**Background**

Owners of vinyl and fibreglass pools want a cleaner that runs on the pool's own filter pump. The product is the floating surface module of a pressure-side pool cleaner. It takes water from a feed hose, drives itself about the pool and tows a sinking sweep hose, which it also feeds. We supply it to a large pool-equipment manufacturer, who reopens the price every year.

We are a plastics moulder with small lathes and hand assembly. Our mould shop builds straight slides, but no unscrewing cores and no slanted ones.

**Goals**

- Tow the sweep hose, a pull of 0.3 kg (2.9 N), going ahead at any supply pressure.
- Leave corners without help and take a new heading at least once a minute.
- Turn without winding up the sweep hose.
- Float without tending, and heel no more than 10 degrees while manoeuvring.
- Let the owner replace wearing outside parts with one screwdriver.

**Constraints**

- Volume: 20,000 a year. Works cost: 24 euros at most, with as few tools and different bought items as possible.
- Supply: filtered, screened water at 0.5 to 1 bar and 40 to 75 L/min. No booster pump, and no electricity in the pool.
- Connections: the feed hose ends in a male G 1 thread, the sweep hose in a G 1 nut about 40 mm across. Both seal on flat washers.
- Carton: 450 mm long without any flexible hose, 400 mm wide, 170 mm high.
- Dry mass: 1.2 kg at most.
- Loads: 100 N on the nose from a wall, 200 N pull on the feed hose, 100 N pull on the sweep outlet.
- Duty: three hours a day, 150 days a year, for three seasons, in chlorinated water and full sun.
- Nothing that touches the wall may scratch a liner.

The designer's answer:

**What the water has to do**

Pump water is the only source of power. It must feed the sweep hose, push the module with more than 2.9 N at 0.5 bar, and work whatever changes the heading. Three seasons come to 1,350 hours, so running parts must live in water without grease. The hard loads are rare ones: a knock on the nose and pulls on the two hoses.

**Staying afloat with a flooded hull**

A sealed air shell needs no foam, but its rim seam would be over a metre long, and one leak would sink it. I let the shell flood and put about 1 litre of closed-cell foam inside: a horseshoe round the water way and a small block in each wing. One litre displaces 10 N of water, and I estimate 7 N of reserve. The wing blocks resist heel.

The shell is a base, a frame and a cover, mostly 2.5 mm thick. The cover is ASA, for the sun. Base and frame are UV-stabilised PP, which is cheaper; the cost aim decides that. PP takes no solvent cement, so the shell is screwed from below.

**Getting out of corners**

Fixed jets alone would hold the module in a corner. A single nozzle that turns steadily gets it out, but its push averages to nothing over a turn. So I use both, with a valve between them. Two fixed 6 mm jets push ahead. A hollow spindle turns slowly, and once in each turn its shutter closes their duct while its port feeds a 7 mm nozzle facing the nose. The module backs off, and because the nozzle's sweep is centred 15 degrees off the nose, it also turns.

One jet straight aft would strike the sweep outlet. Two jets at 20 degrees to either side pass it, their axes 11 mm clear of the swivel's sleeve and 9 mm clear of its cup, and lose only 6% of their push. I expect 32 L/min at 0.7 bar: 0.53 kg/s × 9.4 m/s × cos 20° is just over 4.6 N. Push follows pressure, so 0.5 bar leaves 3.3 N.

**From 800 rpm to one turn in 43 seconds**

A 2 mm jet drives a small turbine. At 0.7 bar its force is 2 × 0.07 MPa × 3.14 mm² = 0.44 N, which at 14 mm radius gives 6.2 mN m. I count on 4.3 after losses. Seal and shutter hold the spindle back with about 0.15 N m; with the water's drag I reckon on 0.2 N m.

Two worm stages could give the reduction, but at about 35% efficiency each they would deliver 4.3 mN m × 570 × 0.12 = 0.29 N m at 0.7 bar and 0.21 N m at 0.5 bar. That is no margin. Five spur stages give (37/11)⁴ × 49/11 = 570 and pass on about 36%, or 0.9 N m at stall. I rate the drive at 0.2 N m, with a peak of 0.55 N m, which 0.5 bar still gives: 0.9 × 5/7 = 0.64 N m.

Set out in a row, the shafts would span 101 mm. Stacked alternately on two pins, the four middle gears bring that down to 51 mm, and the case fits under the cover. All four are the same acetal moulding, so one tool serves four places. They run on 3 mm stainless pins, wetted by the water that floods the case.

If the spindle jams at 1 bar, 1.3 N m at 19.6 mm radius puts 66 N on the output teeth. These are therefore 5.2 mm wide, against 2.6 mm on the other wheels.

**An outlet that doesn't wind up the hose**

The sweep water leaves downward through an elbow that swivels. At 1 bar the pressure pushes the 24 mm stem down with 45 N. A plain thrust face at 14.5 mm radius and friction of 0.2 would drag with 131 N mm. In the middle of its sweep the backing jet turns the module about the swivel with only 4.1 N × sin 15° × 76 mm = 81 N mm, so a plain face would hold it there. I use 21 acetal balls, at 2.2 N each.

A rubber seal would drag too, so the stem's nose runs in a close gap and leaks a little. Side pulls go to two journals instead of the balls. With 100 N at the outlet, the lower one takes 100 × 74/27 = 274 N.

The outlet's axis lies 89 mm below the inlet's, so that the sweep hose's 40 mm nut passes under the nozzle with about 3 mm of room. This sets the module's height.

**Meeting the wall**

Five HDPE rollers, 33 mm across, stand about 5 mm or more proud of the frame. Ahead and at the sides, a flat wall touches one or two rollers and nothing between them; at the tail the soft hose meets it first. HDPE is smooth and soft enough for a liner.

Each roller turns on an 8 mm post moulded into the frame. On the nose, 100 N at the roller's lower edge acts 9.9 mm below the ribs that back the post: 990 N mm over 49 mm³ is 20 MPa. PP copolymer yields near 25 MPa, so the margin is thin.

**Threads without unscrewing cores**

At 20,000 a year, every plastic piece that we make is moulded. The G 1 threads are cut on the lathe. A manifold or elbow can't be chucked easily, so each takes a separate nipple, cemented in, and one nipple serves both places. The parts that carry water are mostly ABS, because it cements well. The forward tips' slanted sockets are drilled in a jig.

The hose is bought corrugated polyethylene, with an LDPE tail and cuff spun into its ends. A 200 N pull over a weld 23 mm across and 14 mm long is 0.2 MPa.

Other bought parts are O-rings, washers, pins, balls and 32 screws, all ST3.5 × 13. There are no cables.

**Building and opening it**

The changer is stacked from above: spindle, turbine, lid, gears, case. It plugs into the manifold, and both are screwed to the base. Floats, frame and cover follow. Rollers, nozzle and swivel go on from below, and the hose tail last. These last four come off again without opening the hull. The gear case opens once the cover is off.

**Check against the brief**

- Tow ahead: not shown. At 0.5 bar, 3.3 N less 2.9 N leaves 0.4 N for the drag of module and feed hose, which is to be worked out. To be tested.
- New heading: by estimate 43 s a turn at 0.7 bar and 43 × √1.4 = 51 s at 0.5 bar, against 60 s. To be tested.
- Sweep hose not wound up: the swivel turns endlessly; its drag is to be tested.
- Floating and heel: 7 N in reserve and 4 degrees at 1 bar, both estimates. But the sweep hose's sideways pull, up to 2.9 N at 91 mm below the rim, adds about 260 N mm. The module rights itself with an estimated 150 N mm at 5 degrees and 325 at 20, so that pull alone could heel it about 15 degrees. By this rough sum the limit of 10 is missed, and the wings need more foam, further out. To be tested.
- Outside parts with one screwdriver: met. The same cross-head screw holds rollers, nozzle and swivel. The hose nut turns by hand.
- Cost: not costed yet against the 24 euros; due before release. One gear tool for four places, one nipple tool for two, one screw size and PP in the shell serve it.
- Supply without booster or electricity: met.
- Connections: met, G 1 at both ends, with a washer in the cuff and a flat face for the sweep nut's own washer.
- Carton: met. 392 mm long without the flexible tail, 351 mm wide, 151 mm high, against 450, 400 and 170.
- Mass: about 0.9 kg by estimate, to be weighed.
- Nose load: 20 MPa, under yield but close. PP weakens when warm, so the post must be reckoned at summer heat, and thickened if it fails. Blows are to be tested.
- Feed hose pull: missed by a rough sum, and to be tested. The welds carry 0.2 MPa. The hose's 1 mm wall carries 2.7 MPa where it is smooth, but the ribs bend: 2.3 N/mm × 1.6 mm / 0.17 mm² = 22 MPa, past LDPE's yield near 10. It needs a thicker wall or a pull cord.
- Sweep outlet pull: met, 6.6 MPa in the stem at the sleeve's end, where ABS yields near 40.
- Three seasons: to be tested. The turbine makes about 65 million turns.
- Liner: smooth HDPE rollers, and the polyethylene hose at the tail; marking is to be tested.

Three more weak spots stay open. Backing gives 2.9 N at 0.7 bar but only 2.1 N at 0.5 bar, less than the full tow, so leaving corners isn't shown there: the jet tip must grow from 7 to at least 8.4 mm. The swivel and the spindle each leak 2 to 3 L/min. And at 0.5 bar and 40 L/min, jets, turbine and leaks take about 33 L/min, which leaves the sweep hose only 7. The buyer has yet to say if that is enough; if not, the leaks must shrink.

design.py (build123d, millimetres) builds the pieces and their assembly, and ends with product, the parts list, where each made piece names the folder of its shop programs. Its other words: bodies: what moves as one, the first standing still; joins: how the copies of a body hold; joints: a tree, each at 0 in the pose drawn; flexible: thin and springy; couples: gears, screws, belts and cables; order: each copy with the way it comes from, and how far; show: about six seconds of the product at work; stands: false if it is held, hung or bolted down; yearly: how many are made in a year; spec: the ratings, loads, sizes and flows of such a product; drives: what moves each axis; tools: tool points with their payload; balances: it walks, flies, swims or balances. Part 1 of 2:

FILE: design.py
"""Floating surface module of a pressure-side pool cleaner.

Pump water comes in at the tail. Part of it leaves through a swivel to the sweep hose; the rest feeds the jets under
the keel and a drowned turbine, which turns the thrust nozzle slowly through five gear stages. The nozzle's spindle is also
a valve: for two thirds of each turn it feeds two forward jets, and while the nozzle faces the nose it feeds that instead,
so that the module backs off and leaves on a new heading.
"""

import functools
import math

from build123d import *


# ---- Shell. Its z = 0 is the rim, where cover and frame stand on the base; x runs from tail to nose.
WALL = 2.5
DRAFT = 1.0
BORE_DRAFT = 0.6
SEAM_GAP, SEAM_DRAFT = 0.2, 0.6
RIM_ROUND, CREASE_ROUND, SEAM_ROUND, ROOT_ROUND = 3.5, 4, 0.6, 0.5

# Deck sections: x, crown height, half width of the spine, width of the cove beside it, wing height at the centre line
DECK = [(-15, 36, 30, 20, 34), (15, 39, 30, 20, 35), (45, 41, 30, 21, 36), (75, 42, 29, 22, 36.5), (105, 42, 28, 23, 36),
        (135, 42, 27, 24, 35), (165, 41.5, 25.5, 25, 33), (195, 41, 23.5, 26, 31.5), (225, 40, 21.5, 27, 30), (250, 39, 19, 28, 29),
        (275, 35.5, 16, 28, 27.5), (300, 28, 13, 28, 23.5), (322, 19.5, 11, 27, 17.5), (344, 12, 10, 26, 12), (366, 6, 10, 26, 6.5)]
WING_SLOPE = math.tan(math.radians(10))
SPINE_RADIUS, SPINE_EASE = 260, 1.2
# Belly sections, measured downward: x, keel depth, half width of the keel, width of the bilge, wing depth at the centre line
KEEL, BILGE = 29, 26
BELLY = [(x, depth, half, BILGE, wing) for x, depth, half, wing in [
    (-15, KEEL, 62, 25.5), (15, KEEL, 65, 25.5), (45, KEEL, 67, 25.5), (75, KEEL, 68, 25.5), (105, KEEL, 67, 25.5), (135, KEEL, 64, 25), (165, KEEL, 60, 24),
    (195, KEEL, 56, 23), (225, KEEL, 50, 22), (250, KEEL, 42, 21.5), (275, 26, 32, 20.5), (300, 19, 26, 18), (322, 15, 24, 15), (344, 14, 24, 14), (366, 13, 24, 13)]]
BELLY_SLOPE = math.tan(math.radians(6.5))
HALF_SPAN = 185

# Outlines, left half from tail to nose: x, y, corner radius, lean of the wall that follows
OUTLINE = [(-4.5, 35, 5, 9), (91.5, 172.5, 8, 6), (210, 118.5, 40, 6), (270, 105.5, 10, 6), (319, 42, 60, 6), (361, 0, 10, 6)]
TAIL_LEAN = 6
UNDER_LEANS = [12, 30, 30, 27, 22, 22]
SEAM_TAIL = [(x, y, radius, SEAM_DRAFT) for x, y, radius in [(-20, 43.5, 0), (38, 60.5, 1.5), (63.5, 97.5, 1.5)]]
SEAM_NOSE = [(x, y, radius, SEAM_DRAFT) for x, y, radius in [(246, 66, 25), (261, 49.5, 8), (291, 38, 110), (318, 21.5, 70), (336.5, 0, 18)]]
WINDOW = [(99, 99), (112.5, 129.5), (221, 87.5), (221, 80)]
WINDOW_LEAN = 4
WINDOW_UNDER_LEANS = [4, 8, 4, 3]
BEVEL_FOOT = [(97, 93), (113.5, 128), (220, 87), (220, 74)]
BEVEL_BROW = [(56, 90), (88, 146), (234, 91.5), (255, 56)]
BEVEL_FOOT_Z, BEVEL_BROW_Z, BEVEL_BROW_FALL = 1.5, 44, 0.045
FLANK = [(50, 100, 22.5, 106), (260, 62.5, 18.5, 74)]  # x; y and z of the crease; y of the foot
FLANK_BULGE = 1.2
BADGE_X, BADGE_LENGTH, BADGE_WIDTH, BADGE_HEIGHT = 96.5, 121, 35, 1.0
TAIL_OPENING_D = 44

# Rollers
ROLLERS = [(348.5, 0), (264, -96.5), (264, 96.5), (95, -159), (95, 159)]
ROLLER_D, ROLLER_H, ROLLER_GAP = 33, 6.5, 0.4
ROLLER_WALL, ROLLER_HUB_H, ROLLER_BORE = 2, 5, 8.2
AXLE_D, AXLE_END_PLAY = 8, 0.3
RECESS_D = 39
ROLLER_Z = -WALL - ROLLER_GAP
AXLE_END_Z = ROLLER_Z - ROLLER_HUB_H - AXLE_END_PLAY
WASHER_D, WASHER_BORE, WASHER_H = 12, 4.3, 1  # ISO 7093 M4

# One size of tapping screw holds everything, ST3.5 x 13
SCREW_D, SCREW_LENGTH, SCREW_HEAD_D, SCREW_HEAD_H = 3.5, 13, 6.6, 2.9
PILOT_D, CLEAR_D, BOSS_D = 2.8, 3.9, 7
WELL_D, POST_WALL, PILOT_RIM_H, FIT = 8, 2, 1.5, 0.2
COVER_SCREWS, COVER_SEAT_Z = [(80, -68), (80, 68), (258, -24), (258, 24)], 8
FRAME_SCREWS, FRAME_SEAT_Z = [(x, side * y) for x, y in [(69, 112), (272, 66)] for side in (-1, 1)], -2
RIB = 1.4
FRAME_RIBS = [(128, 139), (158, 126), (188, 113)]  # across the side rails
# The nose and shoulder rollers take the knocks on the wall. A fan of ribs backs each of their axles, and points inward
FAN_HEADINGS, FAN_SPREAD, FAN_LENGTH, FAN_RIB = (180, 130, 230), 45, 18, 1.6
FRAME_RIB_Z = (16, 0.5)  # root, in the deck, and free edge, clear of the base
DRAINS, DRAIN_LENGTH, DRAIN_WIDTH = [(x, y) for x in (19, 200) for y in (-20, -10, 0, 10, 20)], 20, 4

GATE_PAD, GATE_PAD_D, GATE_PAD_Z = (176, 0), 10, -KEEL - 0.6
GATE_POCKET, GATE_POCKET_D, GATE_POCKET_H = (330, 0), 10, 0.7  # in the base, under the cover's gate, so that the nose seats flush

# Floats: 0.9 L of foam in the hull carries the module, and the foam in the wings steadies it. It rights itself with 150 N mm at 5 degrees
# and 325 at 20; backing at 1 bar with a wing roller on the wall heels it 4 degrees. The forward jets balance each other
FLOAT_PARTING_Z, FLOAT_DRAFT, FLOAT_HOLE_D, FLOAT_PLAY = 13.5, 1.5, 12.5, 0.5
FLOAT = [(10, 26), (10, 38), (20, 48), (43, 54), (68, 89), (226, 63), (264, 40), (274, 16)]
FLOAT_BAY = [(240, 30), (228, 42), (138, 42), (128, 29), (112, 29), (104, 26)]
FLOAT_ROUND = 3
WING_FLOAT = [(77, 103), (77, 120), (63, 121), (73, 136), (104, 136), (116, 146), (120, 151), (208, 111), (239, 104), (240, 77), (219, 86), (115, 115), (103, 103)]
WING_FLOAT_SLOT = 3

# ---- Water way. Its z = 0 is the axis of the inlet
INLET_Z = -2
G1, G1_PITCH = 33.25, 2.309  # pipe thread G 1, ISO 228, in cuff and nut and on inlet and sweep outlet
G1_BORE, G1_LENGTH, G1_MINOR = 25, 15, 30.4
RELIEF_D, RELIEF_WIDTH = 33.5, 4  # behind each female thread, whose crests keep the washer in it
NIPPLE_D, NIPPLE_BORE, NIPPLE_SEAT = 25, 20, 14  # cemented in, so that its thread can be cut on the lathe
GASKET_D, GASKET_BORE, GASKET_H, GASKET_SQUEEZE = 31.5, 21, 3, 0.5  # flat washer for G 1
# O-rings: each enters its bore by a 20 degree lead-in, and a step on the plug follows it in and shuts the gland
CORD, GLAND, ROTARY_GLAND, GLAND_WIDTH = 2, 1.55, 1.7, 2.7
LEAD_IN, LEAD_IN_ANGLE, GLAND_STEP = 1.5, 20, 2
GLAND_DEPTH, RING_DEPTH = GLAND_STEP + GLAND_WIDTH, GLAND_STEP + GLAND_WIDTH / 2

# Hose, nut and cuff
HOSE_X = -27
HOSE_D, HOSE_ROOT_D, HOSE_PITCH, HOSE_RIBS = 31.5, 25, 6.35, 28
HOSE_BENDS = [(215, 24), (550, 9)]  # radius, angle
FIRST_RIB, RIB_FOOT, RIB_CREST = 2.6, 2.3, 1.5
HOSE_WALL, SPIGOT_LENGTH, SPIGOT_WALL = 1, 14, 1.8  # the spigots of tail and cuff are welded into the hose's smooth ends
WELD_INTERFERENCE, SPIGOT_LEAD = 0.5, 1.5  # each spigot is so much wider than the hose's bore, which presses on it while it spins
FLANGE_D, FLANGE_X, FLANGE_H, GATE_FLAT = 30, -10, 3, 0.5  # of the hose tail; a flat on the rim keeps its gate clear of the nut
NUT_SMALL_D, NUT_LARGE_D, NUT_STEP_X, NUT_END_X = 33.5, 40, (-12.5, -8.5), 10
NUT_RIBS, NUT_RIB_WIDTH, NUT_RIB_H = 12, 1.6, 0.8
NUT_BORE, LIP_D, LIP_WIDTH = 28, 26.2, 2.5  # the lip clears the hose's end where the spigot widens it
CUFF_D, CUFF_LENGTH, CUFF_ROUND, CUFF_GAP = 37.5, 37.5, 1.6, 2.4
CUFF_BORE, CUFF_SEAT_Z, CUFF_POCKET = 31.5, 21, 1.5  # the feed hose screws into the cuff, against a washer in this pocket
CUFF_POCKET_Z = CUFF_SEAT_Z + 0.3  # the grooving tool stays off the moulded seat
CUFF_THREAD_Z = CUFF_SEAT_Z + CUFF_POCKET + RELIEF_WIDTH
NUT_RELIEF_X = FLANGE_X + FLANGE_H - GASKET_SQUEEZE
NUT_THREAD_X = NUT_RELIEF_X + RELIEF_WIDTH
INLET_X = FLANGE_X + FLANGE_H + GASKET_H - GASKET_SQUEEZE

# Manifold and sweep swivel
SWIVEL_X = 76
NECK_D, NECK_BORE = 18.5, 14
DRUM_D, DRUM_TOP_Z = 29, 15
CAP_SCREWS = [Vector(24, 0).rotate(Axis.Z, angle) for angle in (50, 130, 230, 310)]
PLUG_D, PLUG_LENGTH, SOCKET_D, COLLAR_H = 18, 8, 26, 2
LEG_Z = -20
MANIFOLD_LEGS, WEB_END_Z = [(SWIVEL_X + x, y) for x in (-33, 33) for y in (-17, 17)], -15
BALL_D, BALLS, BALL_CIRCLE, RACE_DEPTH, RACE_R = 4, 21, 29, 0.6, 2.3
CAP_D, CAP_BORE, CAP_TOP_Z, CAP_FLOOR_Z, CAP_FLOOR, CAP_END_Z, CAP_LUG_H = 40, 35, -16, -25.5, 2.8, -42, 3.5
CAP_SEAT_Z = CAP_TOP_Z - PILOT_RIM_H
BALL_Z = CAP_FLOOR_Z - RACE_DEPTH + BALL_D / 2
RACE_Z = BALL_Z + BALL_D / 2 - RACE_DEPTH + 0.05
STEM_D, STEM_BORE, STEM_FLANGE_D, STEM_FLANGE_H, STEM_TOP_Z, STEM_END_Z = 24, 19, 33.8, 2.8, -10.5, -55
DRUM_END_Z = RACE_Z + STEM_FLANGE_H + 0.6
ELBOW_TOP_Z = CAP_END_Z - 1
ELBOW_Z, ELBOW_LENGTH, CEMENT_GAP = -89, 30, 0.1  # low enough for the sweep hose's nut to swing under the nozzle
RUNNING = 0.2  # the swivel's nose and the spindle's journal taper with their bores and need no seal; each leaks 2 to 3 L/min at 0.7 bar

# Direction changer, about the axis of the jet
JET_X = 152
MODULE, PINION_TEETH, WHEEL_TEETH, OUTPUT_TEETH = 0.8, 11, 37, 49
PRESSURE_ANGLE, SHIFT, BACKLASH = 20, 0.35, 0.15
LEVEL, FACE, OUTPUT_FACE, WHEEL_LIFT = 4.2, 2.6, 5.2, 0.3
WEB, GEAR_WEB, HUB_D = 2, 1.6, 7
PIN_D, PIN_LENGTH, PIN_PRESS = 3, 26, 0.04  # ISO 2338, pressed in at the foot; the gear case steadies the head
STAGE = MODULE * (PINION_TEETH + WHEEL_TEETH) / 2
TRAIN_ANGLES = (-12, 70)
PIN_C = Vector(MODULE * (PINION_TEETH + OUTPUT_TEETH) / 2, 0)
PIN_B = PIN_C + Vector(STAGE, 0).rotate(Axis.Z, TRAIN_ANGLES[0])
PIN_A = PIN_B + Vector(STAGE, 0).rotate(Axis.Z, TRAIN_ANGLES[1])
RATIO = (WHEEL_TEETH / PINION_TEETH) ** 4 * OUTPUT_TEETH / PINION_TEETH
THIN = 2.2
CHAMBER_D, CHAMBER_FLOOR_Z, CHAMBER_WALL, HOUSING_TOP_Z = 40, -9, 3.7, 11.5
SOCKET_X, PORT_D, PORT_Z = -35, 14, -1.5
TIES, TIE_END_Z = [(-28, -21), (-28, 21)], -13  # two screws tie the housing to the manifold's ears, across the plug
# The valve. The forward jets' duct and the nozzle's channel open in the chamber's floor. While the spindle's port faces
# the channel, its shutter covers the duct; so the nozzle blows only toward the nose, never at the sweep swivel.
OPENING_RADII, DUCT_ANGLE, CHANNEL_ANGLE, CHANNEL_FLOOR_Z = (12, 19.2), 80, 54, -22
BACKING_ANGLE = 15  # from the nose to the middle of the nozzle's sweep, so that backing also turns the module
SHUTTER_R, SHUTTER_ANGLE = 19.5, 120
SPINDLE_PORT_WIDTH, SPINDLE_PORT_H = 10, 11
FORWARD_ANGLES, FORWARD_Z, FORWARD_SEAT_R, DUCT_FLOOR_Z = (160, 200), -34.5, 22, -40.3
FORWARD_BORE, FORWARD_SEAT, FORWARD_FLANGE_D, FORWARD_NOSE = 6, 3.5, 13, 8
FORWARD_SOCKET_D = 10.5
SLEEVE_END_Z = DUCT_FLOOR_Z - THIN
TURBINE_D, TURBINE_HUB_D, TURBINE_WELL_D, VANES = 40, 17, 45, 12
WELL_FLOOR_Z, TURBINE_Z, TURBINE_SEAT_Z, VANE_H = -4.5, -2.3, 3, 8.4
VANE_ROOT, VANE_TIP, VANE_SWEEP, VANE_CAMBER = 2.6, 1.4, 3.5, 1.6
# The feed is filtered water, screened again at the wall. What still comes can't pass the slot behind the lid's baffle
# unless it is half as wide as the drive jet.
DRIVE_JET_D, DRIVE_JET_MOUTH_D, DRIVE_JET_Z, DRIVE_DUCT_WIDTH = 2, 4.4, 2, 8
BAFFLE_GAP, BAFFLE_ANGLE, BAFFLE_END_Z = 1, 60, -3
# Spent water and grit leave through the well's floor, away from the gears. The outlets lie near the hub, so that the
# whirl keeps the vanes drowned, and ribs on floor and lid brake the wheel.
EXHAUST_D, EXHAUST_CIRCLE, GRIT_HOLE_D = 5.5, 19, 2
BRAKE_RIBS, BRAKE_RIB_H, LID_BRAKE_H = 8, 1.5, 4.5
COLUMNS = [(-10, -28), (-10, 28), (76, 0), (24, -30), (24, 30)]
HOUSING_LEGS = COLUMNS[:3]
DOWELS, DOWEL_H = [(7, 29), (64, -22)], 2.5  # pegs on both faces of the lid, which set housing and case to it within 0.05
LUG_D, LUG_H = 10, 3
LID_H, LID_SPIGOT_H, LID_RIBS, LID_RIB_H = 2, 6, 10, 2.5
LID_TOP_Z, LID_END_Z = HOUSING_TOP_Z + LID_H, HOUSING_TOP_Z - LID_SPIGOT_H
GEARS_Z = LID_TOP_Z + 0.4
END_PLAY = 0.5
OUTPUT_Z = GEARS_Z + 3 * LEVEL + WHEEL_LIFT + FACE + 0.6
OUTPUT_TOP_Z = OUTPUT_Z + OUTPUT_FACE
OUTPUT_HUB_D, OUTPUT_HUB_Z, JOURNAL_END_Z = 14, 26, 39.8  # the output gear's hub runs in the case's roof, right over the mesh: with all play taken, the contact ratio is 1.2
CASE_LENGTH, CASE_BORE, CASE_WALL, CASE_ROUND, VENT_D = 47, 44, 2, 3.5, 6
CASE_ROOF_Z = OUTPUT_TOP_Z + END_PLAY + 0.4
PIN_FLOOR, PIN_PLAY = 1, 0.7  # the pins are up to 0.5 longer or shorter than their name
PINS = [(PIN_A, -3), (PIN_B, 8.5), (PIN_C, 12.5)]  # with the height of the foot
SHAFT_D, SHAFT_FLATS, SHAFT_BORE, OUTPUT_PRESS = 10, 8, 5.2, 0.03  # the spindle's upper end; the output gear is pushed down its flats to their shoulders
SPINDLE_LOW_D, SPINDLE_BORE, SPINDLE_END_Z = 16, 13, -55.5
THRUST_D, THRUST_BORE, THRUST_H = 24, 20.3, 1.5  # DIN 7603 A 20 x 24
NOZZLE_TOP_Z = SLEEVE_END_Z - THRUST_H - END_PLAY
NOZZLE_HUB_D, NOZZLE_Z, BARREL_BORE, BARREL_LENGTH = 23.5, -58, 11, 20
TIP_BORE, TIP_SEAT, TIP_NOSE = 7, 10, 5
KEY_WIDTH, KEY_H = 4, 5  # a key in the nozzle's socket stands in a slot of the spindle, and lines the cross screw up with its hole
KEY_SCREW_Y, KEY_SCREW_Z = 16.5, -52.3

# The lowest edge of the sweep outlet is on the floor.
RIM_HEIGHT = G1 / 2 - INLET_Z - ELBOW_Z

ON_BASE = (Align.CENTER, Align.CENTER, Align.MIN)


# ---- Shapes that several pieces use

def taper(length, angle=DRAFT):
    return abs(length) * math.tan(math.radians(angle))


def heading(angle):
    return Vector(1, 0).rotate(Axis.Z, angle)


def cone(d, z0, z1, at=(0, 0), angle=DRAFT):
    """An upright round that is d across at z0 and narrows toward z1; a negative angle widens it."""
    plane = Plane((*tuple(at)[:2], z0), x_dir=(1, 0, 0), z_dir=(0, 0, z1 - z0))
    if not angle:
        return Solid.make_cylinder(d / 2, abs(z1 - z0), plane)
    return Solid.make_cone(d / 2, d / 2 - taper(z1 - z0, angle), abs(z1 - z0), plane)


def turned(profile, axis=Axis.Z):
    """A solid of revolution from (radius, place along the axis) points, about Z or X."""
    points = [(r, 0, s) if axis == Axis.Z else (s, r, 0) for r, s in profile]
    return Solid.revolve(Face(Wire.make_polygon(points)), 360, axis)


def rib(centre, length, angle, z_root, z_edge, root=RIB):
    """A drafted rib from its root to its free edge."""
    lean = 2 * taper(z_edge - z_root, BORE_DRAFT)
    wires = [Wire.make_rect(length - less, root - less).moved(Location((*tuple(centre)[:2], z), (0, 0, angle))) for z, less in ((z_root, 0), (z_edge, lean))]
    return Solid.make_loft(wires, ruled=True)


def web(a, b, z_edge):
    """A rib from a to b, which hangs from z = 0."""
    a, b = Vector(a), Vector(b)
    return rib((a + b) / 2, (b - a).length, math.degrees(math.atan2((b - a).Y, (b - a).X)), 0, z_edge, WEB)


def sector(r0, r1, angle, middle, z0, z1, draft=BORE_DRAFT):
    """An upright part of a ring, which narrows on all sides from z0 to z1."""
    inner, outer = ([Vector(r, 0, z0).rotate(Axis.Z, middle + k * angle / 2) for k in (-1, 0, 1)] for r in (r0, r1))
    face = Face(Wire([Edge.make_line(inner[0], outer[0]), Edge.make_three_point_arc(*outer), Edge.make_line(outer[2], inner[2]), Edge.make_three_point_arc(*inner[::-1])]))
    return Solid.extrude_taper(face if z1 > z0 else -face, (0, 0, z1 - z0), draft) if draft else Solid.extrude(face, (0, 0, z1 - z0))


def gland(d, mouth, way, room=GLAND):
    """The profile of the bore round an O-ring on a plug of d, from its mouth to its floor."""
    r = d / 2 + room
    return [(r + taper(LEAD_IN, LEAD_IN_ANGLE), mouth), (r + taper(GLAND_WIDTH, BORE_DRAFT), mouth + way * LEAD_IN), (r, mouth + way * GLAND_DEPTH)]


def stepped_plug(d, mouth, way, room=GLAND):
    """The profile of that plug, from the bore's mouth to the end of the ring's seat."""
    step = d / 2 + room - FIT / 2
    return [(step + taper(GLAND_STEP, BORE_DRAFT), mouth), (step, mouth + way * GLAND_STEP), (d / 2 + taper(GLAND_WIDTH, BORE_DRAFT), mouth + way * GLAND_STEP), (d / 2, mouth + way * GLAND_DEPTH)]


def pilot_hole(at, z_mouth, z_floor):
    """A cored hole for a tapping screw, with its lead-in."""
    way, r = math.copysign(1, z_floor - z_mouth), PILOT_D / 2
    return turned([(0, z_mouth), (r + 0.5, z_mouth), (r, z_mouth + way * 0.6), (r - taper(z_floor - z_mouth, BORE_DRAFT), z_floor), (0, z_floor)]).moved(Location(tuple(at)[:2]))


def rounded_wire(corners, radius):
    """A closed flat wire through the corners, each rounded."""
    bends = []
    for before, corner, after in zip(corners[-1:] + corners[:-1], corners, corners[1:] + corners[:1]):
        back, on = (before - corner).normalized(), (after - corner).normalized()
        half = math.radians(back.get_angle(on)) / 2
        reach = radius / math.tan(half)
        bends.append((corner + back * reach, corner + (back + on).normalized() * radius * (1 / math.sin(half) - 1), corner + on * reach))
    return Wire([edge for bend, following in zip(bends, bends[1:] + bends[:1]) for edge in (Edge.make_three_point_arc(*bend), Edge.make_line(bend[2], following[0]))])


def moved_in(points, distances):
    """The corners of a clockwise polygon whose sides have each moved inward by their distance."""
    normals = [Vector(b[1] - a[1], a[0] - b[0]).normalized() for a, b in zip(points, points[1:] + points[:1])]
    corners = []
    for k, point in enumerate(points):
        m, n, p, q = normals[k - 1], normals[k], distances[k - 1], distances[k]
        turn = m.X * n.Y - m.Y * n.X
        corners.append(Vector(point[0] + (p * n.Y - q * m.Y) / turn, point[1] + (q * m.X - p * n.X) / turn))
    return corners


def both_sides(half, closing_lean):
    """A whole outline from its left half."""
    leans = [row[3] for row in half]
    right = [(x, -y, radius, lean) for (x, y, radius, _), lean in zip(half, [closing_lean] + leans) if y]
    left = half if half[-1][1] else half[:-1] + [(*half[-1][:3], leans[-2])]
    return left + right[::-1]


def leaning(outline, z0, z1, inset=0.0, way=1):
    """A prism on an outline, whose walls lean in as they leave z = 0 upward (way = 1) or downward (-1); inset moves all walls inward."""
    points, leans = [row[:2] for row in outline], [math.radians(row[3]) for row in outline]
    low, high = ([corner + Vector(0, 0, z) for corner in moved_in(points, [inset / math.cos(a) + way * z * math.tan(a) for a in leans])] for z in (z0, z1))
    walls = [[low[k - 1], low[k], high[k], high[k - 1]] for k in range(len(low))]
    prism = Solid(Shell([Face(Wire.make_polygon(corners)) for corners in [low, high, *walls]])).fix()
    for k, row in enumerate(outline):
        if row[2]:
            convex = (low[k] - low[k - 1]).cross(low[(k + 1) % len(low)] - low[k]).Z < 0
            edge = min(prism.edges(), key=lambda e: (e.center() - (low[k] + high[k]) / 2).length)
            prism = prism.fillet(max(row[2] + (-inset if convex else inset), 0.6), [edge])
    return prism


def with_mirror(solid):
    return [solid, solid.mirror(Plane.XZ)]


# ---- The skin

def section_height(row, y, slope, crown_radius):
    """Height of a deck or belly section: the crown in the middle, a cove, then the sloping wing."""
    _, crown, half, cove, wing = row
    past = abs(y) - half
    past = max(past, 0) if abs(past) > SPINE_EASE else (past + SPINE_EASE) ** 2 / (4 * SPINE_EASE)
    share = max(1 - past / cove, 0) ** 2
    return share * (crown - y * y / (2 * crown_radius)) + (1 - share) * (wing - slope * abs(y))


def sculpted(rows, slope, crown_radius, inset, way):
    """All that lies between the face lofted through these sections and a plane beyond the rim; inset moves that face inward."""
    usual = sum(row[2] for row in rows) / len(rows)
    steps = [usual / 3, usual * 2 / 3] + [usual + step for step in (-4, -1.5, 0, 1.5, 4, 9, 15, 22, 30, 40, 60)] + [HALF_SPAN]
    steps = [-step for step in steps[::-1]] + [0] + steps
    height = functools.partial(section_height, slope=slope, crown_radius=crown_radius)
    sections = []
    for k, row in enumerate(rows):
        x, before, after, points = row[0], rows[max(k - 1, 0)], rows[min(k + 1, len(rows) - 1)], []
        for step in steps:
            y = step + (row[2] - usual) * math.copysign(1, step) * (1 - max(1 - abs(step) / (1.3 * usual), 0) ** 2)
            across = (height(row, y + 1) - height(row, y - 1)) / 2
            along = (height(after, y) - height(before, y)) / (after[0] - before[0])
            points.append(Vector(x, y, way * (height(row, y) - inset * math.hypot(1, across, along))))
        back = [points[-1], Vector(x, points[-1].Y, -way * 40), Vector(x, points[0].Y, -way * 40), points[0]]
        sections.append(Wire([Edge.make_spline(points, parameters=steps), *(Edge.make_line(a, b) for a, b in zip(back, back[1:]))]))
    return Solid.make_loft(sections)


@functools.cache
def deck(inset=0.0):
    return sculpted(DECK, WING_SLOPE, SPINE_RADIUS, inset, 1)


@functools.cache
def belly(inset=0.0):
    return sculpted(BELLY, BELLY_SLOPE, math.inf, inset, -1)


def ceiling(at):
    """The height of the deck's inner face over a point."""
    return max(point.Z for point, _ in deck(WALL).find_intersection_points(Axis((*at, 0), (0, 0, 1))))


def sharp_edges(solid):
    """The edges above the rim at which a solid's faces meet at an angle."""
    normals = {}
    for face in solid.faces():
        for edge in face.edges():
            normals.setdefault(edge, []).append(face.normal_at(edge @ 0.5))
    return [edge for edge, pair in normals.items() if (edge @ 0.5).Z > 0.1 and pair[0].get_angle(pair[-1]) > 12]


def main_face(solid):
    """A solid's largest sculpted face."""
    return solid.faces().filter_by(GeomType.BSPLINE).sort_by(SortBy.AREA)[-1]


@functools.cache
def upper_skin(inset=0.0):
    """Cover and frame as one body; with an inset, the room inside it."""
    with BuildPart() as skin:
        add(leaning(both_sides(OUTLINE, TAIL_LEAN), -1 if inset else 0, 50, inset))
        add(deck(inset), mode=Mode.INTERSECT)
        if not inset:
            fillet(main_face(skin.part).edges(), RIM_ROUND)
    return skin.part


def flank(inset=0.0):
    """What is cut from the cover's left side, along the window."""
    sections = []
    for x, crease_y, crease_z, foot_y in FLANK:
        crease, foot = Vector(x, crease_y, crease_z), Vector(x, foot_y, 0)
        up = (crease - foot).normalized()
        out = Vector(0, up.Z, -up.Y)
        low, high = foot - up * 4 - out * (0.6 + inset), crease + up * 4 - out * (1 + inset)
        back = [high, high + Vector(0, 0, 15), Vector(x, 130, high.Z + 15), Vector(x, 130, low.Z), low]
        arc = Edge.make_three_point_arc(low, (crease + foot) / 2 + out * (FLANK_BULGE - inset), high)
        sections.append(Wire([arc, *(Edge.make_line(a, b) for a, b in zip(back, back[1:]))]))
    return Solid.make_loft(sections, ruled=True)


def bevel(inset=0.0):
    """The funnel that is cut from the frame round the left window."""
    grown, lower = [-0.6 * inset] * 4, 0.8 * inset
    foot = [p + Vector(0, 0, BEVEL_FOOT_Z - lower) for p in moved_in(BEVEL_FOOT, grown)]
    brow = [p + Vector(0, 0, BEVEL_BROW_Z - WING_SLOPE * p.Y - BEVEL_BROW_FALL * p.X - lower) for p in moved_in(BEVEL_BROW, grown)]
    return Solid.make_loft([rounded_wire(foot, 2 + inset), rounded_wire(brow, 5 + inset)], ruled=True)


def cover_body(inset=0.0):
    """The cover as a solid; with an inset, the room inside it."""
    past_flank = [(WINDOW[0][0] + 20, WINDOW[0][1] + 1, 0, SEAM_DRAFT), (WINDOW[3][0] - 10, WINDOW[3][1] + 5.5, 0, SEAM_DRAFT)]
    with BuildPart() as body:
        add(upper_skin(inset))
        add(leaning(both_sides(SEAM_TAIL + past_flank + SEAM_NOSE, DRAFT), -2, 50, inset), mode=Mode.INTERSECT)
        add(with_mirror(flank(inset)), mode=Mode.SUBTRACT)
        if not inset:
            fillet(sharp_edges(body.part), SEAM_ROUND)
    return body.part


def frame_body(inset=0.0):
    """The frame as a solid; with an inset, the room inside it."""
    window = [(*corner, radius, lean) for corner, radius, lean in zip(WINDOW, (0, 2, 1.5, 0), (WINDOW_LEAN, WINDOW_LEAN, WINDOW_LEAN, SEAM_DRAFT))]
    pocket = [(x, y, radius, -lean) for x, y, radius, lean in both_sides(SEAM_TAIL + window + SEAM_NOSE, DRAFT)]
    with BuildPart() as body:
        add(upper_skin(inset))
        add(with_mirror(bevel(inset)), mode=Mode.SUBTRACT)
        if not inset:
            fillet([edge for wire in main_face(body.part).inner_wires() for edge in wire.edges()], CREASE_ROUND)
        add(leaning(pocket, -2, 50, -inset - SEAM_GAP), mode=Mode.SUBTRACT)
        if not inset:
            fillet(sharp_edges(body.part), SEAM_ROUND)
    return body.part


def under_window(inset=0.0):
    """The left window's way through the base."""
    return leaning([(*corner, 2, -lean) for corner, lean in zip(WINDOW, WINDOW_UNDER_LEANS)], -20, 1.5, -inset, way=-1)


def base_body(inset=0.0):
    """The base as a solid; with an inset, the room inside it."""
    outline = both_sides([(*row[:3], lean) for row, lean in zip(OUTLINE, UNDER_LEANS)], TAIL_LEAN)
    with BuildPart() as body:
        add(leaning(outline, -KEEL - 2, 1 if inset else 0, inset, way=-1))
        add(belly(inset), mode=Mode.INTERSECT)
        add(with_mirror(under_window(inset)), mode=Mode.SUBTRACT)
        if not inset:
            fillet(main_face(body.part).edges(), RIM_ROUND)
        add([cone(RECESS_D + 2 * inset, 2 if inset else -WALL, -KEEL, at, -3) for at in ROLLERS], mode=Mode.SUBTRACT)
    return body.part


def tail_opening(way):
    """The gap round the hose nut: an arch in the cover (way = 1), a U in the base (-1)."""
    r, plane = TAIL_OPENING_D / 2, Plane.YZ.offset(OUTLINE[0][0] - 3)
    with BuildPart() as opening:
        with BuildSketch(plane):
            with Locations((0, INLET_Z)):
                Circle(r)
            if way < 0:
                Polygon((-r + 0.3, INLET_Z - 3), (r - 0.3, INLET_Z - 3), (r + 0.4, 0), (-r - 0.4, 0), align=None)
            split(bisect_by=Plane.XZ, keep=Keep.BOTTOM if way > 0 else Keep.TOP)
        extrude(amount=12)
    return opening.part


def base_seats():
    """Where the base carries a screw, and the height of the face that it is drawn against."""
    legs = MANIFOLD_LEGS + [(JET_X + x, y) for x, y in HOUSING_LEGS]
    return [(at, COVER_SEAT_Z) for at in COVER_SCREWS] + [(at, FRAME_SEAT_Z) for at in FRAME_SCREWS] + [(at, INLET_Z + LEG_Z) for at in legs]


def base_holes():
    """All that passes right through the base."""
    holes = [cone(CLEAR_D, z - WALL, z, at, 0) for at, z in base_seats()]
    holes += [cone(AXLE_D + 2 * FIT, -WALL, 0, at, 0) for at in ROLLERS]
    lugs = cap_lugs(LUG_D + 3)
    with BuildSketch() as slots:
        for angle in FORWARD_ANGLES:
            end = Vector(FORWARD_SEAT_R - 1, 0).rotate(Axis.Z, angle)
            SlotCenterPoint(end / 2, end, THRUST_D)
    with BuildPart() as keel:
        with BuildSketch(Plane.XY.offset(-KEEL + WALL + 0.5)):
            # The swivel comes out downward, lugs and all, and the changer upward with its forward jets
            with Locations((SWIVEL_X, 0)):
                Circle(CAP_D / 2 + 2)
                add(lugs)
            with Locations((JET_X, 0)):
                Circle(THRUST_D / 2 + 2)
                add(slots.sketch)
            with Locations(*DRAINS):
                SlotOverall(DRAIN_LENGTH, DRAIN_WIDTH)
        extrude(amount=-WALL - 1, taper=3)
    return holes + list(keel.solids())


# ---- Pieces of the shell

def badge(inset=0.0):
    """The raised panel on the spine; with an inset, the hollow behind it."""
    with BuildPart() as panel:
        with BuildSketch(Plane.XY.offset(DECK[0][4] - inset)):
            with Locations((BADGE_X, 0)):
                SlotOverall(BADGE_LENGTH + 1.5 - 2 * inset, BADGE_WIDTH + 1.5 - 2 * inset)
        extrude(amount=12, taper=5)
        add(deck(inset - BADGE_HEIGHT), mode=Mode.INTERSECT)
    return panel.part


def make_cover():
    with BuildPart() as inside:
        add([cone(BOSS_D, COVER_SEAT_Z, 45, at, -BORE_DRAFT) for at in COVER_SCREWS])
        add([pilot_hole(at, COVER_SEAT_Z, ceiling(at)) for at in COVER_SCREWS], mode=Mode.SUBTRACT)
        add(deck(WALL / 2), mode=Mode.INTERSECT)
    with BuildPart() as cover:
        add(cover_body())
        add(badge())
        add(cover_body(WALL), mode=Mode.SUBTRACT)
        add(badge(WALL), mode=Mode.SUBTRACT)
        add(inside.part)
        add(tail_opening(1), mode=Mode.SUBTRACT)
    return cover.part


RAIL_ANGLE = math.degrees(math.atan2(OUTLINE[2][1] - OUTLINE[1][1], OUTLINE[2][0] - OUTLINE[1][0]))


def make_frame():
    fans = [(Vector(at), middle + k * FAN_SPREAD) for at, middle in zip(ROLLERS, FAN_HEADINGS) for k in (-1, 0, 1)]
    with BuildPart() as room:
        add(frame_body(WALL))
        add([rib((x, side * y), 44, side * (RAIL_ANGLE + 90), *FRAME_RIB_Z) for x, y in FRAME_RIBS for side in (-1, 1)], mode=Mode.SUBTRACT)
        add([rib(at + heading(angle) * (AXLE_D / 2 - 1 + FAN_LENGTH / 2), FAN_LENGTH, angle, *FRAME_RIB_Z, FAN_RIB) for at, angle in fans], mode=Mode.SUBTRACT)
    with BuildPart() as posts:
        add([cone(BOSS_D, FRAME_SEAT_Z, 30, at, -BORE_DRAFT) for at in FRAME_SCREWS])
        add([cone(AXLE_D - 2 * taper(AXLE_END_Z, BORE_DRAFT), AXLE_END_Z, 20, at, -BORE_DRAFT) for at in ROLLERS])
        add([pilot_hole(at, FRAME_SEAT_Z, ceiling(at)) for at in FRAME_SCREWS], mode=Mode.SUBTRACT)
        add([pilot_hole(at, AXLE_END_Z, ceiling(at)) for at in ROLLERS], mode=Mode.SUBTRACT)
        add(deck(WALL / 2), mode=Mode.INTERSECT)
    with BuildPart() as frame:
        add(frame_body())
        add(room.part, mode=Mode.SUBTRACT)
        add(posts.part)
    return frame.part


def make_base(pierced=True):
    """The underside: wing tray and keel, with a well for each screw"""
    with BuildPart() as posts:
        add([cone(WELL_D + 2 * POST_WALL, z + PILOT_RIM_H, -KEEL, at, -DRAFT) for at, z in base_seats()])
        add([cone(BOSS_D + 2 * FIT, z, z + PILOT_RIM_H, at, -12) for at, z in base_seats()], mode=Mode.SUBTRACT)
        add(belly(WALL / 2), mode=Mode.INTERSECT)
    with BuildPart() as base:
        add(base_body())
        add(base_body(WALL), mode=Mode.SUBTRACT)
        add([posts.part, cone(GATE_PAD_D, -KEEL + WALL / 2, GATE_PAD_Z, GATE_PAD, 20)])
        add([cone(WELL_D, z - WALL, -KEEL - 1, at, -DRAFT) for at, z in base_seats()], mode=Mode.SUBTRACT)
        add(cone(GATE_POCKET_D, 0, -GATE_POCKET_H, GATE_POCKET, 20), mode=Mode.SUBTRACT)
        if pierced:
            add(base_holes() + [tail_opening(-1)], mode=Mode.SUBTRACT)
    return base.part


def make_float():
    """A horseshoe of closed-cell foam that fills the hull from keel to deck, round the water way"""
    corners = FLOAT + [(x, -y) for x, y in FLOAT[::-1]] + [(x, -y) for x, y in FLOAT_BAY[::-1]] + FLOAT_BAY
    outline, far = [(x, y, FLOAT_ROUND, FLOAT_DRAFT) for x, y in corners], 45
    with BuildPart() as foam:
        with Locations((0, 0, FLOAT_PARTING_Z)):
            add([leaning(outline, 0, far), leaning(outline, -far, 0, way=-1)])
        add(belly(WALL), mode=Mode.INTERSECT)
        add(deck(WALL + FLOAT_PLAY), mode=Mode.INTERSECT)
        add([cone(FLOAT_HOLE_D, FLOAT_PARTING_Z, way * far, at, -FLOAT_DRAFT) for at in COVER_SCREWS for way in (-1, 1)], mode=Mode.SUBTRACT)
    return foam.part


def make_left_wing_float():
    """Foam that fills the wing and hugs the window's wall, notched for the frame's ribs"""
    outline, far = [(x, y, FLOAT_ROUND / 2, FLOAT_DRAFT) for x, y in WING_FLOAT], 20
    with BuildPart() as foam:
        add([leaning(outline, 0, far), leaning(outline, -far, 0, way=-1)])
        add(belly(WALL), mode=Mode.INTERSECT)
        add(deck(WALL + FLOAT_PLAY), mode=Mode.INTERSECT)
        add([under_window(WALL + FIT), leaning([(*corner, 2, -WINDOW_LEAN) for corner in WINDOW], 0, far, -WALL - FLOAT_PLAY)], mode=Mode.SUBTRACT)
        add(bevel(WALL + 2 * FLOAT_PLAY), mode=Mode.SUBTRACT)
        add([rib(at, 44, RAIL_ANGLE + 90, far, FIT, WING_FLOAT_SLOT) for at in FRAME_RIBS], mode=Mode.SUBTRACT)
    return foam.part


def make_right_wing_float():
    with BuildPart() as foam:
        add(make_left_wing_float())
        mirror(about=Plane.XZ, mode=Mode.REPLACE)
    return foam.part


def make_roller():
    r, bore, lean = ROLLER_D / 2, ROLLER_BORE / 2, taper(ROLLER_H, 1.5)
    with BuildPart() as roller:
        with BuildSketch(Plane.XZ) as section:
            Polygon((bore + taper(ROLLER_HUB_H), 0), (bore, -ROLLER_HUB_H), (bore + ROLLER_WALL, -ROLLER_HUB_H), (bore + ROLLER_WALL + lean, -ROLLER_WALL),
                    (r - ROLLER_WALL - 2 * lean, -ROLLER_WALL), (r - ROLLER_WALL - lean, -ROLLER_H), (r, -ROLLER_H), (r - lean, 0), align=None)
            fillet(section.vertices().filter_by_position(Axis.Y, -ROLLER_WALL - FIT, -ROLLER_WALL + FIT), ROOT_ROUND)
            fillet(section.vertices().group_by(Axis.Y)[-1].sort_by(Axis.X)[-1], 1)
        revolve(axis=Axis.Z)
    return roller.part


# ---- Hose, nut and cuff

def hose_place(s):
    """The section of the hose at s from the nut's mouth; its z points along the hose, away from the module."""
    place, along = Vector(HOSE_X, 0), Vector(-1, 0)
    for radius, angle in HOSE_BENDS:
        part = min(max(s, 0), radius * math.radians(angle))
        centre = place + along.rotate(Axis.Z, 90) * radius
        place, along = centre + (place - centre).rotate(Axis.Z, math.degrees(part / radius)), along.rotate(Axis.Z, math.degrees(part / radius))
        s -= part
    return Plane(place + along * s, x_dir=(0, 0, 1), z_dir=along)


CUFF_AT = FIRST_RIB + (HOSE_RIBS - 1) * HOSE_PITCH + CUFF_GAP


def hose_skin(inset):
    """The outer face of the corrugated hose, or with an inset its inner face, and the circles at its two smooth ends."""
    root, crest, foot, top = HOSE_ROOT_D / 2 - inset, HOSE_D / 2 - inset, RIB_FOOT - inset, RIB_CREST - inset
    knee, mouth = crest - 0.7 * top, root + taper(SPIGOT_LENGTH, BORE_DRAFT)
    wave = [Edge.make_line((root, 0, -foot), (knee, 0, -top)), Edge.make_three_point_arc((knee, 0, -top), (crest, 0, 0), (knee, 0, top)), Edge.make_line((knee, 0, top), (root, 0, foot))]
    first, last = HOSE_X - FLANGE_X, CUFF_AT + CUFF_SEAT_Z - WALL
    start, end = ([Edge.make_circle(mouth, hose_place(s)), Edge.make_circle(root, hose_place(s + way * SPIGOT_LENGTH))] for s, way in ((first, 1), (last, -1)))
    faces, circles = [Face.make_surface_from_curves(*start), Face.make_surface_from_curves(*end)], [start[1]]
    for k in range(HOSE_RIBS):
        place = hose_place(FIRST_RIB + k * HOSE_PITCH)
        faces += [Face.revolve(edge, 360, Axis.Z).moved(place.location) for edge in wave]
        circles += [Edge.make_circle(root, place.offset(way * foot)) for way in (-1, 1)]
    circles.append(end[1])
    return faces + [Face.make_surface_from_curves(a, b) for a, b in zip(circles[::2], circles[1::2])], (start[0], end[0])


def make_hose():
    (outside, outer_ends), (inside, inner_ends) = hose_skin(0), hose_skin(HOSE_WALL)
    with BuildPart() as hose:
        add(Solid(Shell(outside + inside + [Face.make_surface_from_curves(a, b) for a, b in zip(outer_ends, inner_ends)])).fix())
    return hose.part


def hose_spigot(root, seat):
    """The profile of a spigot in the hose's end: from its root down its outside, and back through its bore to the washer's seat."""
    r, tip = HOSE_ROOT_D / 2 - HOSE_WALL, root - SPIGOT_LENGTH
    weld = r + WELD_INTERFERENCE / 2
    return [(weld + taper(SPIGOT_LENGTH, BORE_DRAFT), root), (weld + taper(SPIGOT_LEAD, BORE_DRAFT), tip + SPIGOT_LEAD), (r - 0.6, tip), (r - SPIGOT_WALL, tip), (r - SPIGOT_WALL + taper(seat - tip, BORE_DRAFT), seat)]

def make_hose_tail():
    """A solid flange for the nut to draw against the washer. It is spun into the hose, once the nut is on, until both melt"""
    seat = FLANGE_X + FLANGE_H
    with BuildPart() as tail:
        add(turned(hose_spigot(FLANGE_X, seat) + [(FLANGE_D / 2 - 0.3, seat), (FLANGE_D / 2, seat - 0.3), (FLANGE_D / 2, FLANGE_X)], Axis.X))
        split(bisect_by=Plane((0, FLANGE_D / 2 - GATE_FLAT, 0), z_dir=(0, 1, 0)), keep=Keep.BOTTOM)
    return tail.part


def make_hose_nut():
    """Its lip stands behind the hose tail's flange and draws that against the washer."""
    small, large, (step0, step1), lip = NUT_SMALL_D / 2, NUT_LARGE_D / 2, NUT_STEP_X, FLANGE_X - LIP_WIDTH
    outside = [(small - taper(step0 - HOSE_X), HOSE_X), (small, step0), (large - taper(NUT_END_X - step1), step1), (large, NUT_END_X)]
    with BuildPart() as nut:
        add(turned(outside + [(G1 / 2, NUT_END_X), (G1 / 2, NUT_THREAD_X), (RELIEF_D / 2, NUT_THREAD_X), (RELIEF_D / 2, NUT_RELIEF_X),
                              (G1_MINOR / 2 + taper(NUT_RELIEF_X - FLANGE_X, BORE_DRAFT), NUT_RELIEF_X), (G1_MINOR / 2, FLANGE_X), (LIP_D / 2, FLANGE_X), (LIP_D / 2, lip),
                              (NUT_BORE / 2, lip - 2), (NUT_BORE / 2 + taper(lip - HOSE_X), HOSE_X)], Axis.X))
        sections = [Wire.make_polygon([(x, r + up, side * (NUT_RIB_WIDTH / 2 - taper(NUT_END_X - x, BORE_DRAFT) + 0.2)) for up, side in ((-0.5, -1), (NUT_RIB_H, -1), (NUT_RIB_H, 1), (-0.5, 1))]) for r, x in outside]
        grip = Solid.make_loft(sections, ruled=True)
        add([grip.rotate(Axis.X, 360 * (k + 0.25) / NUT_RIBS) for k in range(NUT_RIBS)])
    return nut.part


def make_cuff():
    """A plain sleeve outside. Inside, its spigot is spun into the hose like the tail's, and its open end has a G 1 thread for the feed hose."""
    r, bore, pocket, web = CUFF_D / 2, CUFF_BORE / 2, (GASKET_D - FIT) / 2, CUFF_SEAT_Z - WALL
    back, relief = r - taper(CUFF_LENGTH, BORE_DRAFT), CUFF_SEAT_Z + CUFF_POCKET
    with BuildPart() as cuff:
        with BuildSketch(Plane.XZ) as section:
            Polygon((bore + taper(web, BORE_DRAFT), 0), (bore, web), *hose_spigot(web, CUFF_SEAT_Z), (G1_MINOR / 2, CUFF_SEAT_Z), (G1_MINOR / 2, CUFF_POCKET_Z), (pocket, CUFF_POCKET_Z), (pocket, relief),
                    (RELIEF_D / 2, relief), (RELIEF_D / 2, CUFF_THREAD_Z), (G1 / 2, CUFF_THREAD_Z), (G1 / 2, CUFF_LENGTH), (r, CUFF_LENGTH), (r, CUFF_LENGTH - CUFF_ROUND), (back, 0), align=None)
            fillet(section.vertices().sort_by_distance((bore, web))[0], ROOT_ROUND)
            fillet(section.vertices().sort_by_distance((back, 0))[0], CUFF_ROUND)
            fillet(section.vertices().sort_by_distance((r, CUFF_LENGTH))[0], CUFF_ROUND - FIT)
        revolve(axis=Axis.Z)
    return cuff.part


# ---- Manifold and sweep swivel

def make_hose_nipple():
    """G 1 male on a cement spigot, along +x from its mouth."""
    end, spigot, bore = G1_LENGTH + NIPPLE_SEAT, NIPPLE_D / 2 - taper(NIPPLE_SEAT, BORE_DRAFT), NIPPLE_BORE / 2
    with BuildPart() as nipple:
        add(turned([(G1_BORE / 2, 0), (G1 / 2 - 1, 0), (G1 / 2, 1), (G1 / 2, G1_LENGTH), (NIPPLE_D / 2, G1_LENGTH), (spigot, end - 0.5), (spigot - 0.5, end), (bore, end),
                    (bore + taper(NIPPLE_SEAT, BORE_DRAFT), G1_LENGTH - 1), (G1_BORE / 2 - taper(G1_LENGTH), G1_LENGTH - 3)], Axis.X))
    return nipple.part


def nipple_socket(depth):
    """The socket for a nipple and the bore behind it, along +x from the socket's mouth."""
    r, bore = (NIPPLE_D + CEMENT_GAP) / 2, NIPPLE_BORE / 2
    return turned([(0, 0), (r + 0.5, 0), (r, 0.5), (r - taper(NIPPLE_SEAT, BORE_DRAFT), NIPPLE_SEAT + FIT), (bore - 0.3, NIPPLE_SEAT + FIT),
                   (bore - 0.3 - taper(depth - NIPPLE_SEAT, BORE_DRAFT), depth), (0, depth)], Axis.X)


def nipple_tube(length):
    """The outside of that socket and its tube."""
    socket, tube = NIPPLE_D / 2 + WALL, NIPPLE_BORE / 2 + THIN
    return turned([(0, 0), (socket, 0), (socket, NIPPLE_SEAT), (tube, NIPPLE_SEAT + 3.5), (tube - 0.3, length), (0, length)], Axis.X)


INLET_SOCKET = Location((INLET_X + G1_LENGTH, 0, 0))


def manifold_cores():
    """The inlet's bore and the bore of the neck, which both end in the drum."""
    plug_end, into = JET_X + SOCKET_X + PLUG_LENGTH, STEM_D / 4
    inlet = nipple_socket(SWIVEL_X - into - INLET_SOCKET.position.X).moved(INLET_SOCKET)
    neck = turned([(0, SWIVEL_X + into), (NECK_BORE / 2 - taper(plug_end - SWIVEL_X - into, BORE_DRAFT), SWIVEL_X + into), (NECK_BORE / 2, plug_end), (0, plug_end)], Axis.X)
    return inlet, neck


def cap_lugs(width=LUG_D):
    """Four lugs round the swivel."""
    with BuildSketch() as lugs:
        for at in CAP_SCREWS:
            SlotCenterPoint(at * 0.85, at, width)
    return lugs.sketch


def tie_holes():
    return [cone(CLEAR_D, 0, WALL, (JET_X + x, y), 0) for x, y in TIES]


def make_manifold():
    collar, swivel = JET_X + SOCKET_X, Location((SWIVEL_X, 0, 0))
    drum, bore = DRUM_D / 2, (STEM_D + RUNNING) / 2
    legs, bosses, ties = [Vector(leg) for leg in MANIFOLD_LEGS], [at + swivel.position for at in CAP_SCREWS], [Vector(JET_X + x, y) for x, y in TIES]
    feet = [(leg, LEG_Z) for leg in legs] + [(at, CAP_SEAT_Z) for at in bosses]
    plug = PLUG_D / 2 - taper(PLUG_LENGTH - GLAND_DEPTH, BORE_DRAFT)
    with BuildPart() as manifold:
        add(nipple_tube(SWIVEL_X - INLET_SOCKET.position.X).moved(INLET_SOCKET))
        add(turned([(0, SWIVEL_X + 1), (NECK_D / 2 - 0.4, SWIVEL_X + 1), (NECK_D / 2, collar - COLLAR_H - 0.5), (SOCKET_D / 2 - 0.5, collar - COLLAR_H), (SOCKET_D / 2 - 0.5, collar),
                    *stepped_plug(PLUG_D, collar, 1), (plug, collar + PLUG_LENGTH - 0.6), (plug - 0.6, collar + PLUG_LENGTH), (0, collar + PLUG_LENGTH)], Axis.X))
        add(turned([(0, DRUM_TOP_Z), (drum - 1.5, DRUM_TOP_Z), (drum - taper(DRUM_TOP_Z), DRUM_TOP_Z - 1.2), (drum, 0), (drum - taper(DRUM_END_Z, BORE_DRAFT), DRUM_END_Z), (0, DRUM_END_Z)]).moved(swivel))
        # A plate and webs tie the four legs and the cap's four bosses to the drum and the tubes; its two ears lie on the water housing
        with BuildSketch():
            Polygon(legs[3], bosses[0], bosses[1], legs[1], legs[0], bosses[2], bosses[3], legs[2], align=None)
            offset(amount=LUG_D / 2)
            for leg, tie in zip(legs[2:], ties):
                SlotCenterPoint((leg + tie) / 2, tie, LUG_D)
        extrude(amount=WALL)
        add([web(legs[k], legs[k + 1], WEB_END_Z) for k in (0, 2)])
        add([web(leg, min(bosses, key=lambda at: (at - leg).length), WEB_END_Z) for leg in legs])
        add([web(swivel.position + at / 2, swivel.position + at, WEB_END_Z) for at in CAP_SCREWS])
        add([cone(BOSS_D, z, 0, at, -BORE_DRAFT) for at, z in feet])
        add([pilot_hole(at, z, 0) for at, z in feet], mode=Mode.SUBTRACT)
        add(turned([(0, DRUM_END_Z), (bore + 0.5, DRUM_END_Z), (bore, DRUM_END_Z + 0.5), (bore - taper(DRUM_TOP_Z - WALL - DRUM_END_Z, BORE_DRAFT), DRUM_TOP_Z - WALL), (0, DRUM_TOP_Z - WALL)]).moved(swivel), mode=Mode.SUBTRACT)
        add(list(manifold_cores()) + tie_holes(), mode=Mode.SUBTRACT)
    return manifold.part


def stem_radius(z):
    """The stem narrows both ways from its flange."""
    return STEM_D / 2 - taper(max(z - DRUM_END_Z, RACE_Z - z), BORE_DRAFT)


def stem_bore():
    return cone(STEM_BORE, STEM_END_Z, STEM_TOP_Z, angle=-BORE_DRAFT)


def make_swivel_stem():
    """Its nose runs in the drum with a close gap, whose leak leaves over the flange; the groove under the flange is the upper race."""
    flange, back, nose, end = STEM_FLANGE_D / 2, RACE_Z + STEM_FLANGE_H, stem_radius(STEM_TOP_Z), stem_radius(STEM_END_Z)
    with BuildPart() as stem:
        add(turned([(0, STEM_TOP_Z), (nose - 0.5, STEM_TOP_Z), (nose, STEM_TOP_Z - 0.5), (STEM_D / 2, back), (flange - taper(STEM_FLANGE_H), back), (flange, RACE_Z), (STEM_D / 2, RACE_Z),
                    (end, STEM_END_Z + 0.5), (end - 0.5, STEM_END_Z), (0, STEM_END_Z)]))
        fillet(stem.edges().filter_by_position(Axis.Z, RACE_Z - FIT, RACE_Z + FIT).filter_by(GeomType.CIRCLE).sort_by(SortBy.RADIUS)[0], ROOT_ROUND)
        add(stem_bore(), mode=Mode.SUBTRACT)
        with Locations((0, 0, RACE_Z + RACE_DEPTH - RACE_R)):
            Torus(BALL_CIRCLE / 2, RACE_R, mode=Mode.SUBTRACT)
    return stem.part


def cap_holes():
    """The journal for the stem's neck, and the screws' holes."""
    top, end = (stem_radius(z) + RUNNING / 2 for z in (CAP_FLOOR_Z - 0.5, CAP_END_Z))
    journal = turned([(0, CAP_FLOOR_Z), (top + 0.5, CAP_FLOOR_Z), (top, CAP_FLOOR_Z - 0.5), (end, CAP_END_Z), (0, CAP_END_Z)])
    return [journal, *(cone(CLEAR_D, CAP_SEAT_Z, CAP_SEAT_Z - CAP_LUG_H, at, 0) for at in CAP_SCREWS)]


def make_swivel_cap():
    """An open cup, piloted on the manifold's four bosses. The groove in its floor is the lower race, and its sleeve the lower journal."""
    r, floor, sleeve = CAP_D / 2, CAP_FLOOR_Z - CAP_FLOOR, stem_radius(CAP_END_Z) + WALL
    with BuildPart() as cap:
        add(turned([(0, CAP_TOP_Z), (r, CAP_TOP_Z), (r - taper(CAP_TOP_Z - floor), floor + 1), (r - 1.2, floor), (sleeve + 1.2, floor), (sleeve + taper(floor - CAP_END_Z), floor - 1), (sleeve, CAP_END_Z), (0, CAP_END_Z)]))
        extrude(cap_lugs().moved(Location((0, 0, CAP_TOP_Z))), amount=CAP_SEAT_Z - CAP_LUG_H - CAP_TOP_Z, taper=DRAFT)
        add(cone(CAP_BORE, CAP_FLOOR_Z, CAP_TOP_Z, angle=-DRAFT), mode=Mode.SUBTRACT)
        add([cone(BOSS_D + FIT / 2, CAP_SEAT_Z, CAP_TOP_Z, at, -12) for at in CAP_SCREWS], mode=Mode.SUBTRACT)
        with Locations((0, 0, CAP_FLOOR_Z - RACE_DEPTH + RACE_R)):
            Torus(BALL_CIRCLE / 2, RACE_R, mode=Mode.SUBTRACT)
        add(cap_holes(), mode=Mode.SUBTRACT)
    return cap.part


OUTLET_SOCKET = Location((-ELBOW_LENGTH, 0, ELBOW_Z))
OUTLET = OUTLET_SOCKET * Location((-G1_LENGTH, 0, 0))


def round_bottomed(profile, z):
    """A solid about Z: the profile runs down from the axis to the height z, and a half ball closes it there."""
    r = profile[-1][0]
    with BuildPart() as body:
        with BuildSketch(Plane.XZ):
            with BuildLine():
                Polyline((0, z - r), *profile)
                RadiusArc((r, z), (0, z - r), r)
            make_face()
        revolve(axis=Axis.Z)
    return body.part


def elbow_cores():
    """The socket for the stem with the bore down to the bend, and the outlet's bore."""
    bore, neck = STEM_BORE / 2, (STEM_D + CEMENT_GAP) / 2
    upright = round_bottomed([(0, ELBOW_TOP_Z), (neck + 0.4, ELBOW_TOP_Z), (neck - taper(RACE_Z - ELBOW_TOP_Z, BORE_DRAFT), ELBOW_TOP_Z - 0.5), (neck - taper(RACE_Z - STEM_END_Z, BORE_DRAFT), STEM_END_Z),
                              (bore + 0.6, STEM_END_Z), (bore + 0.2, ELBOW_Z)], ELBOW_Z)
    return upright, nipple_socket(ELBOW_LENGTH - 1).moved(OUTLET_SOCKET)


def make_sweep_elbow():
    r, socket = STEM_BORE / 2 + WALL + 0.3, STEM_D / 2 + WALL
    with BuildPart() as elbow:
        add(round_bottomed([(0, ELBOW_TOP_Z), (socket, ELBOW_TOP_Z), (socket, STEM_END_Z), (r + 0.2, STEM_END_Z - 3), (r, ELBOW_Z)], ELBOW_Z))
        add(nipple_tube(ELBOW_LENGTH).moved(OUTLET_SOCKET))
        add(list(elbow_cores()), mode=Mode.SUBTRACT)
    return elbow.part


# ---- Direction changer

def gear_outline(teeth, shift):
    """An involute spur gear's face, with a tooth on +x."""
    pitch, alpha = MODULE * teeth / 2, math.radians(PRESSURE_ANGLE)
    base, tip, root = pitch * math.cos(alpha), pitch + MODULE * (1 + shift), pitch - MODULE * (1.25 - shift)
    thickness = MODULE * (math.pi / 2 + 2 * shift * math.tan(alpha)) - BACKLASH / 2
    involute = lambda angle: math.tan(angle) - angle
    half = lambda r: math.degrees(thickness / (2 * pitch) + involute(alpha) - involute(math.acos(min(base / r, 1))))
    radii = [root + (tip - root) * k / 5 for k in range(6)]
    edges = []
    for k in range(teeth):
        at = lambda r, angle: Vector(r, 0).rotate(Axis.Z, 360 * k / teeth + angle)
        edges += [Edge.make_spline([at(r, -half(r)) for r in radii]), Edge.make_three_point_arc(at(tip, -half(tip)), at(tip, 0), at(tip, half(tip))),
                  Edge.make_spline([at(r, half(r)) for r in radii[::-1]]), Edge.make_three_point_arc(at(root, half(root)), at(root, 180 / teeth), at(root, 360 / teeth - half(root)))]
    return Face(Wire(edges))


def wheel(teeth, z, width, hub_d):
    """A toothed rim that stands on z, with a thinner web in its middle."""
    rim = MODULE * teeth / 2 - 4 * MODULE
    with BuildPart() as disc:
        extrude(gear_outline(teeth, -SHIFT).moved(Location((0, 0, z))), amount=width, dir=(0, 0, 1))
        for way in (-1, 1):
            face, floor = z + (width + way * width) / 2, z + (width + way * GEAR_WEB) / 2
            add(turned([(hub_d / 2 + 0.3, face), (rim, face), (rim - 0.5, floor), (hub_d / 2 + 0.8, floor)]), mode=Mode.SUBTRACT)
    return disc.part


def make_compound_gear():
    top, middle = 2 * LEVEL, WHEEL_LIFT + FACE / 2
    with BuildPart() as gear:
        add(wheel(WHEEL_TEETH, WHEEL_LIFT, FACE, MODULE * (PINION_TEETH + 3)))
        extrude(gear_outline(PINION_TEETH, SHIFT).moved(Location((0, 0, middle))), amount=top - middle, dir=(0, 0, 1))
        Cylinder(HUB_D / 2, middle, align=ON_BASE)
        Cylinder((PIN_D + FIT) / 2, top, align=ON_BASE, mode=Mode.SUBTRACT)
    return gear.part


def vane_section(z, less):
    """One curved vane, hollow toward the drive jet."""
    root, tip = TURBINE_HUB_D / 2 - 1, math.sqrt((TURBINE_D / 2 - 0.2) ** 2 - VANE_SWEEP ** 2)
    spine = Edge.make_three_point_arc((root, 0, z), ((root + tip) / 2, VANE_CAMBER - VANE_SWEEP / 2, z), (tip, -VANE_SWEEP, z))
    sides = [[spine @ t + (spine % t).rotate(Axis.Z, 90) * side * ((VANE_ROOT + (VANE_TIP - VANE_ROOT) * t) / 2 - less) for t in (0, 0.5, 1 - less / spine.length)] for side in (-1, 1)]
    return Wire([Edge.make_three_point_arc(*sides[0]), Edge.make_line(sides[0][2], sides[1][2]), Edge.make_three_point_arc(*sides[1][::-1]), Edge.make_line(sides[1][0], sides[0][0])])


TURBINE_SHOULDER_Z = HOUSING_TOP_Z - END_PLAY - 0.4


def turbine_bore():
    return cone(PIN_D + FIT, GEARS_Z + LEVEL, TURBINE_SEAT_Z, angle=-BORE_DRAFT)
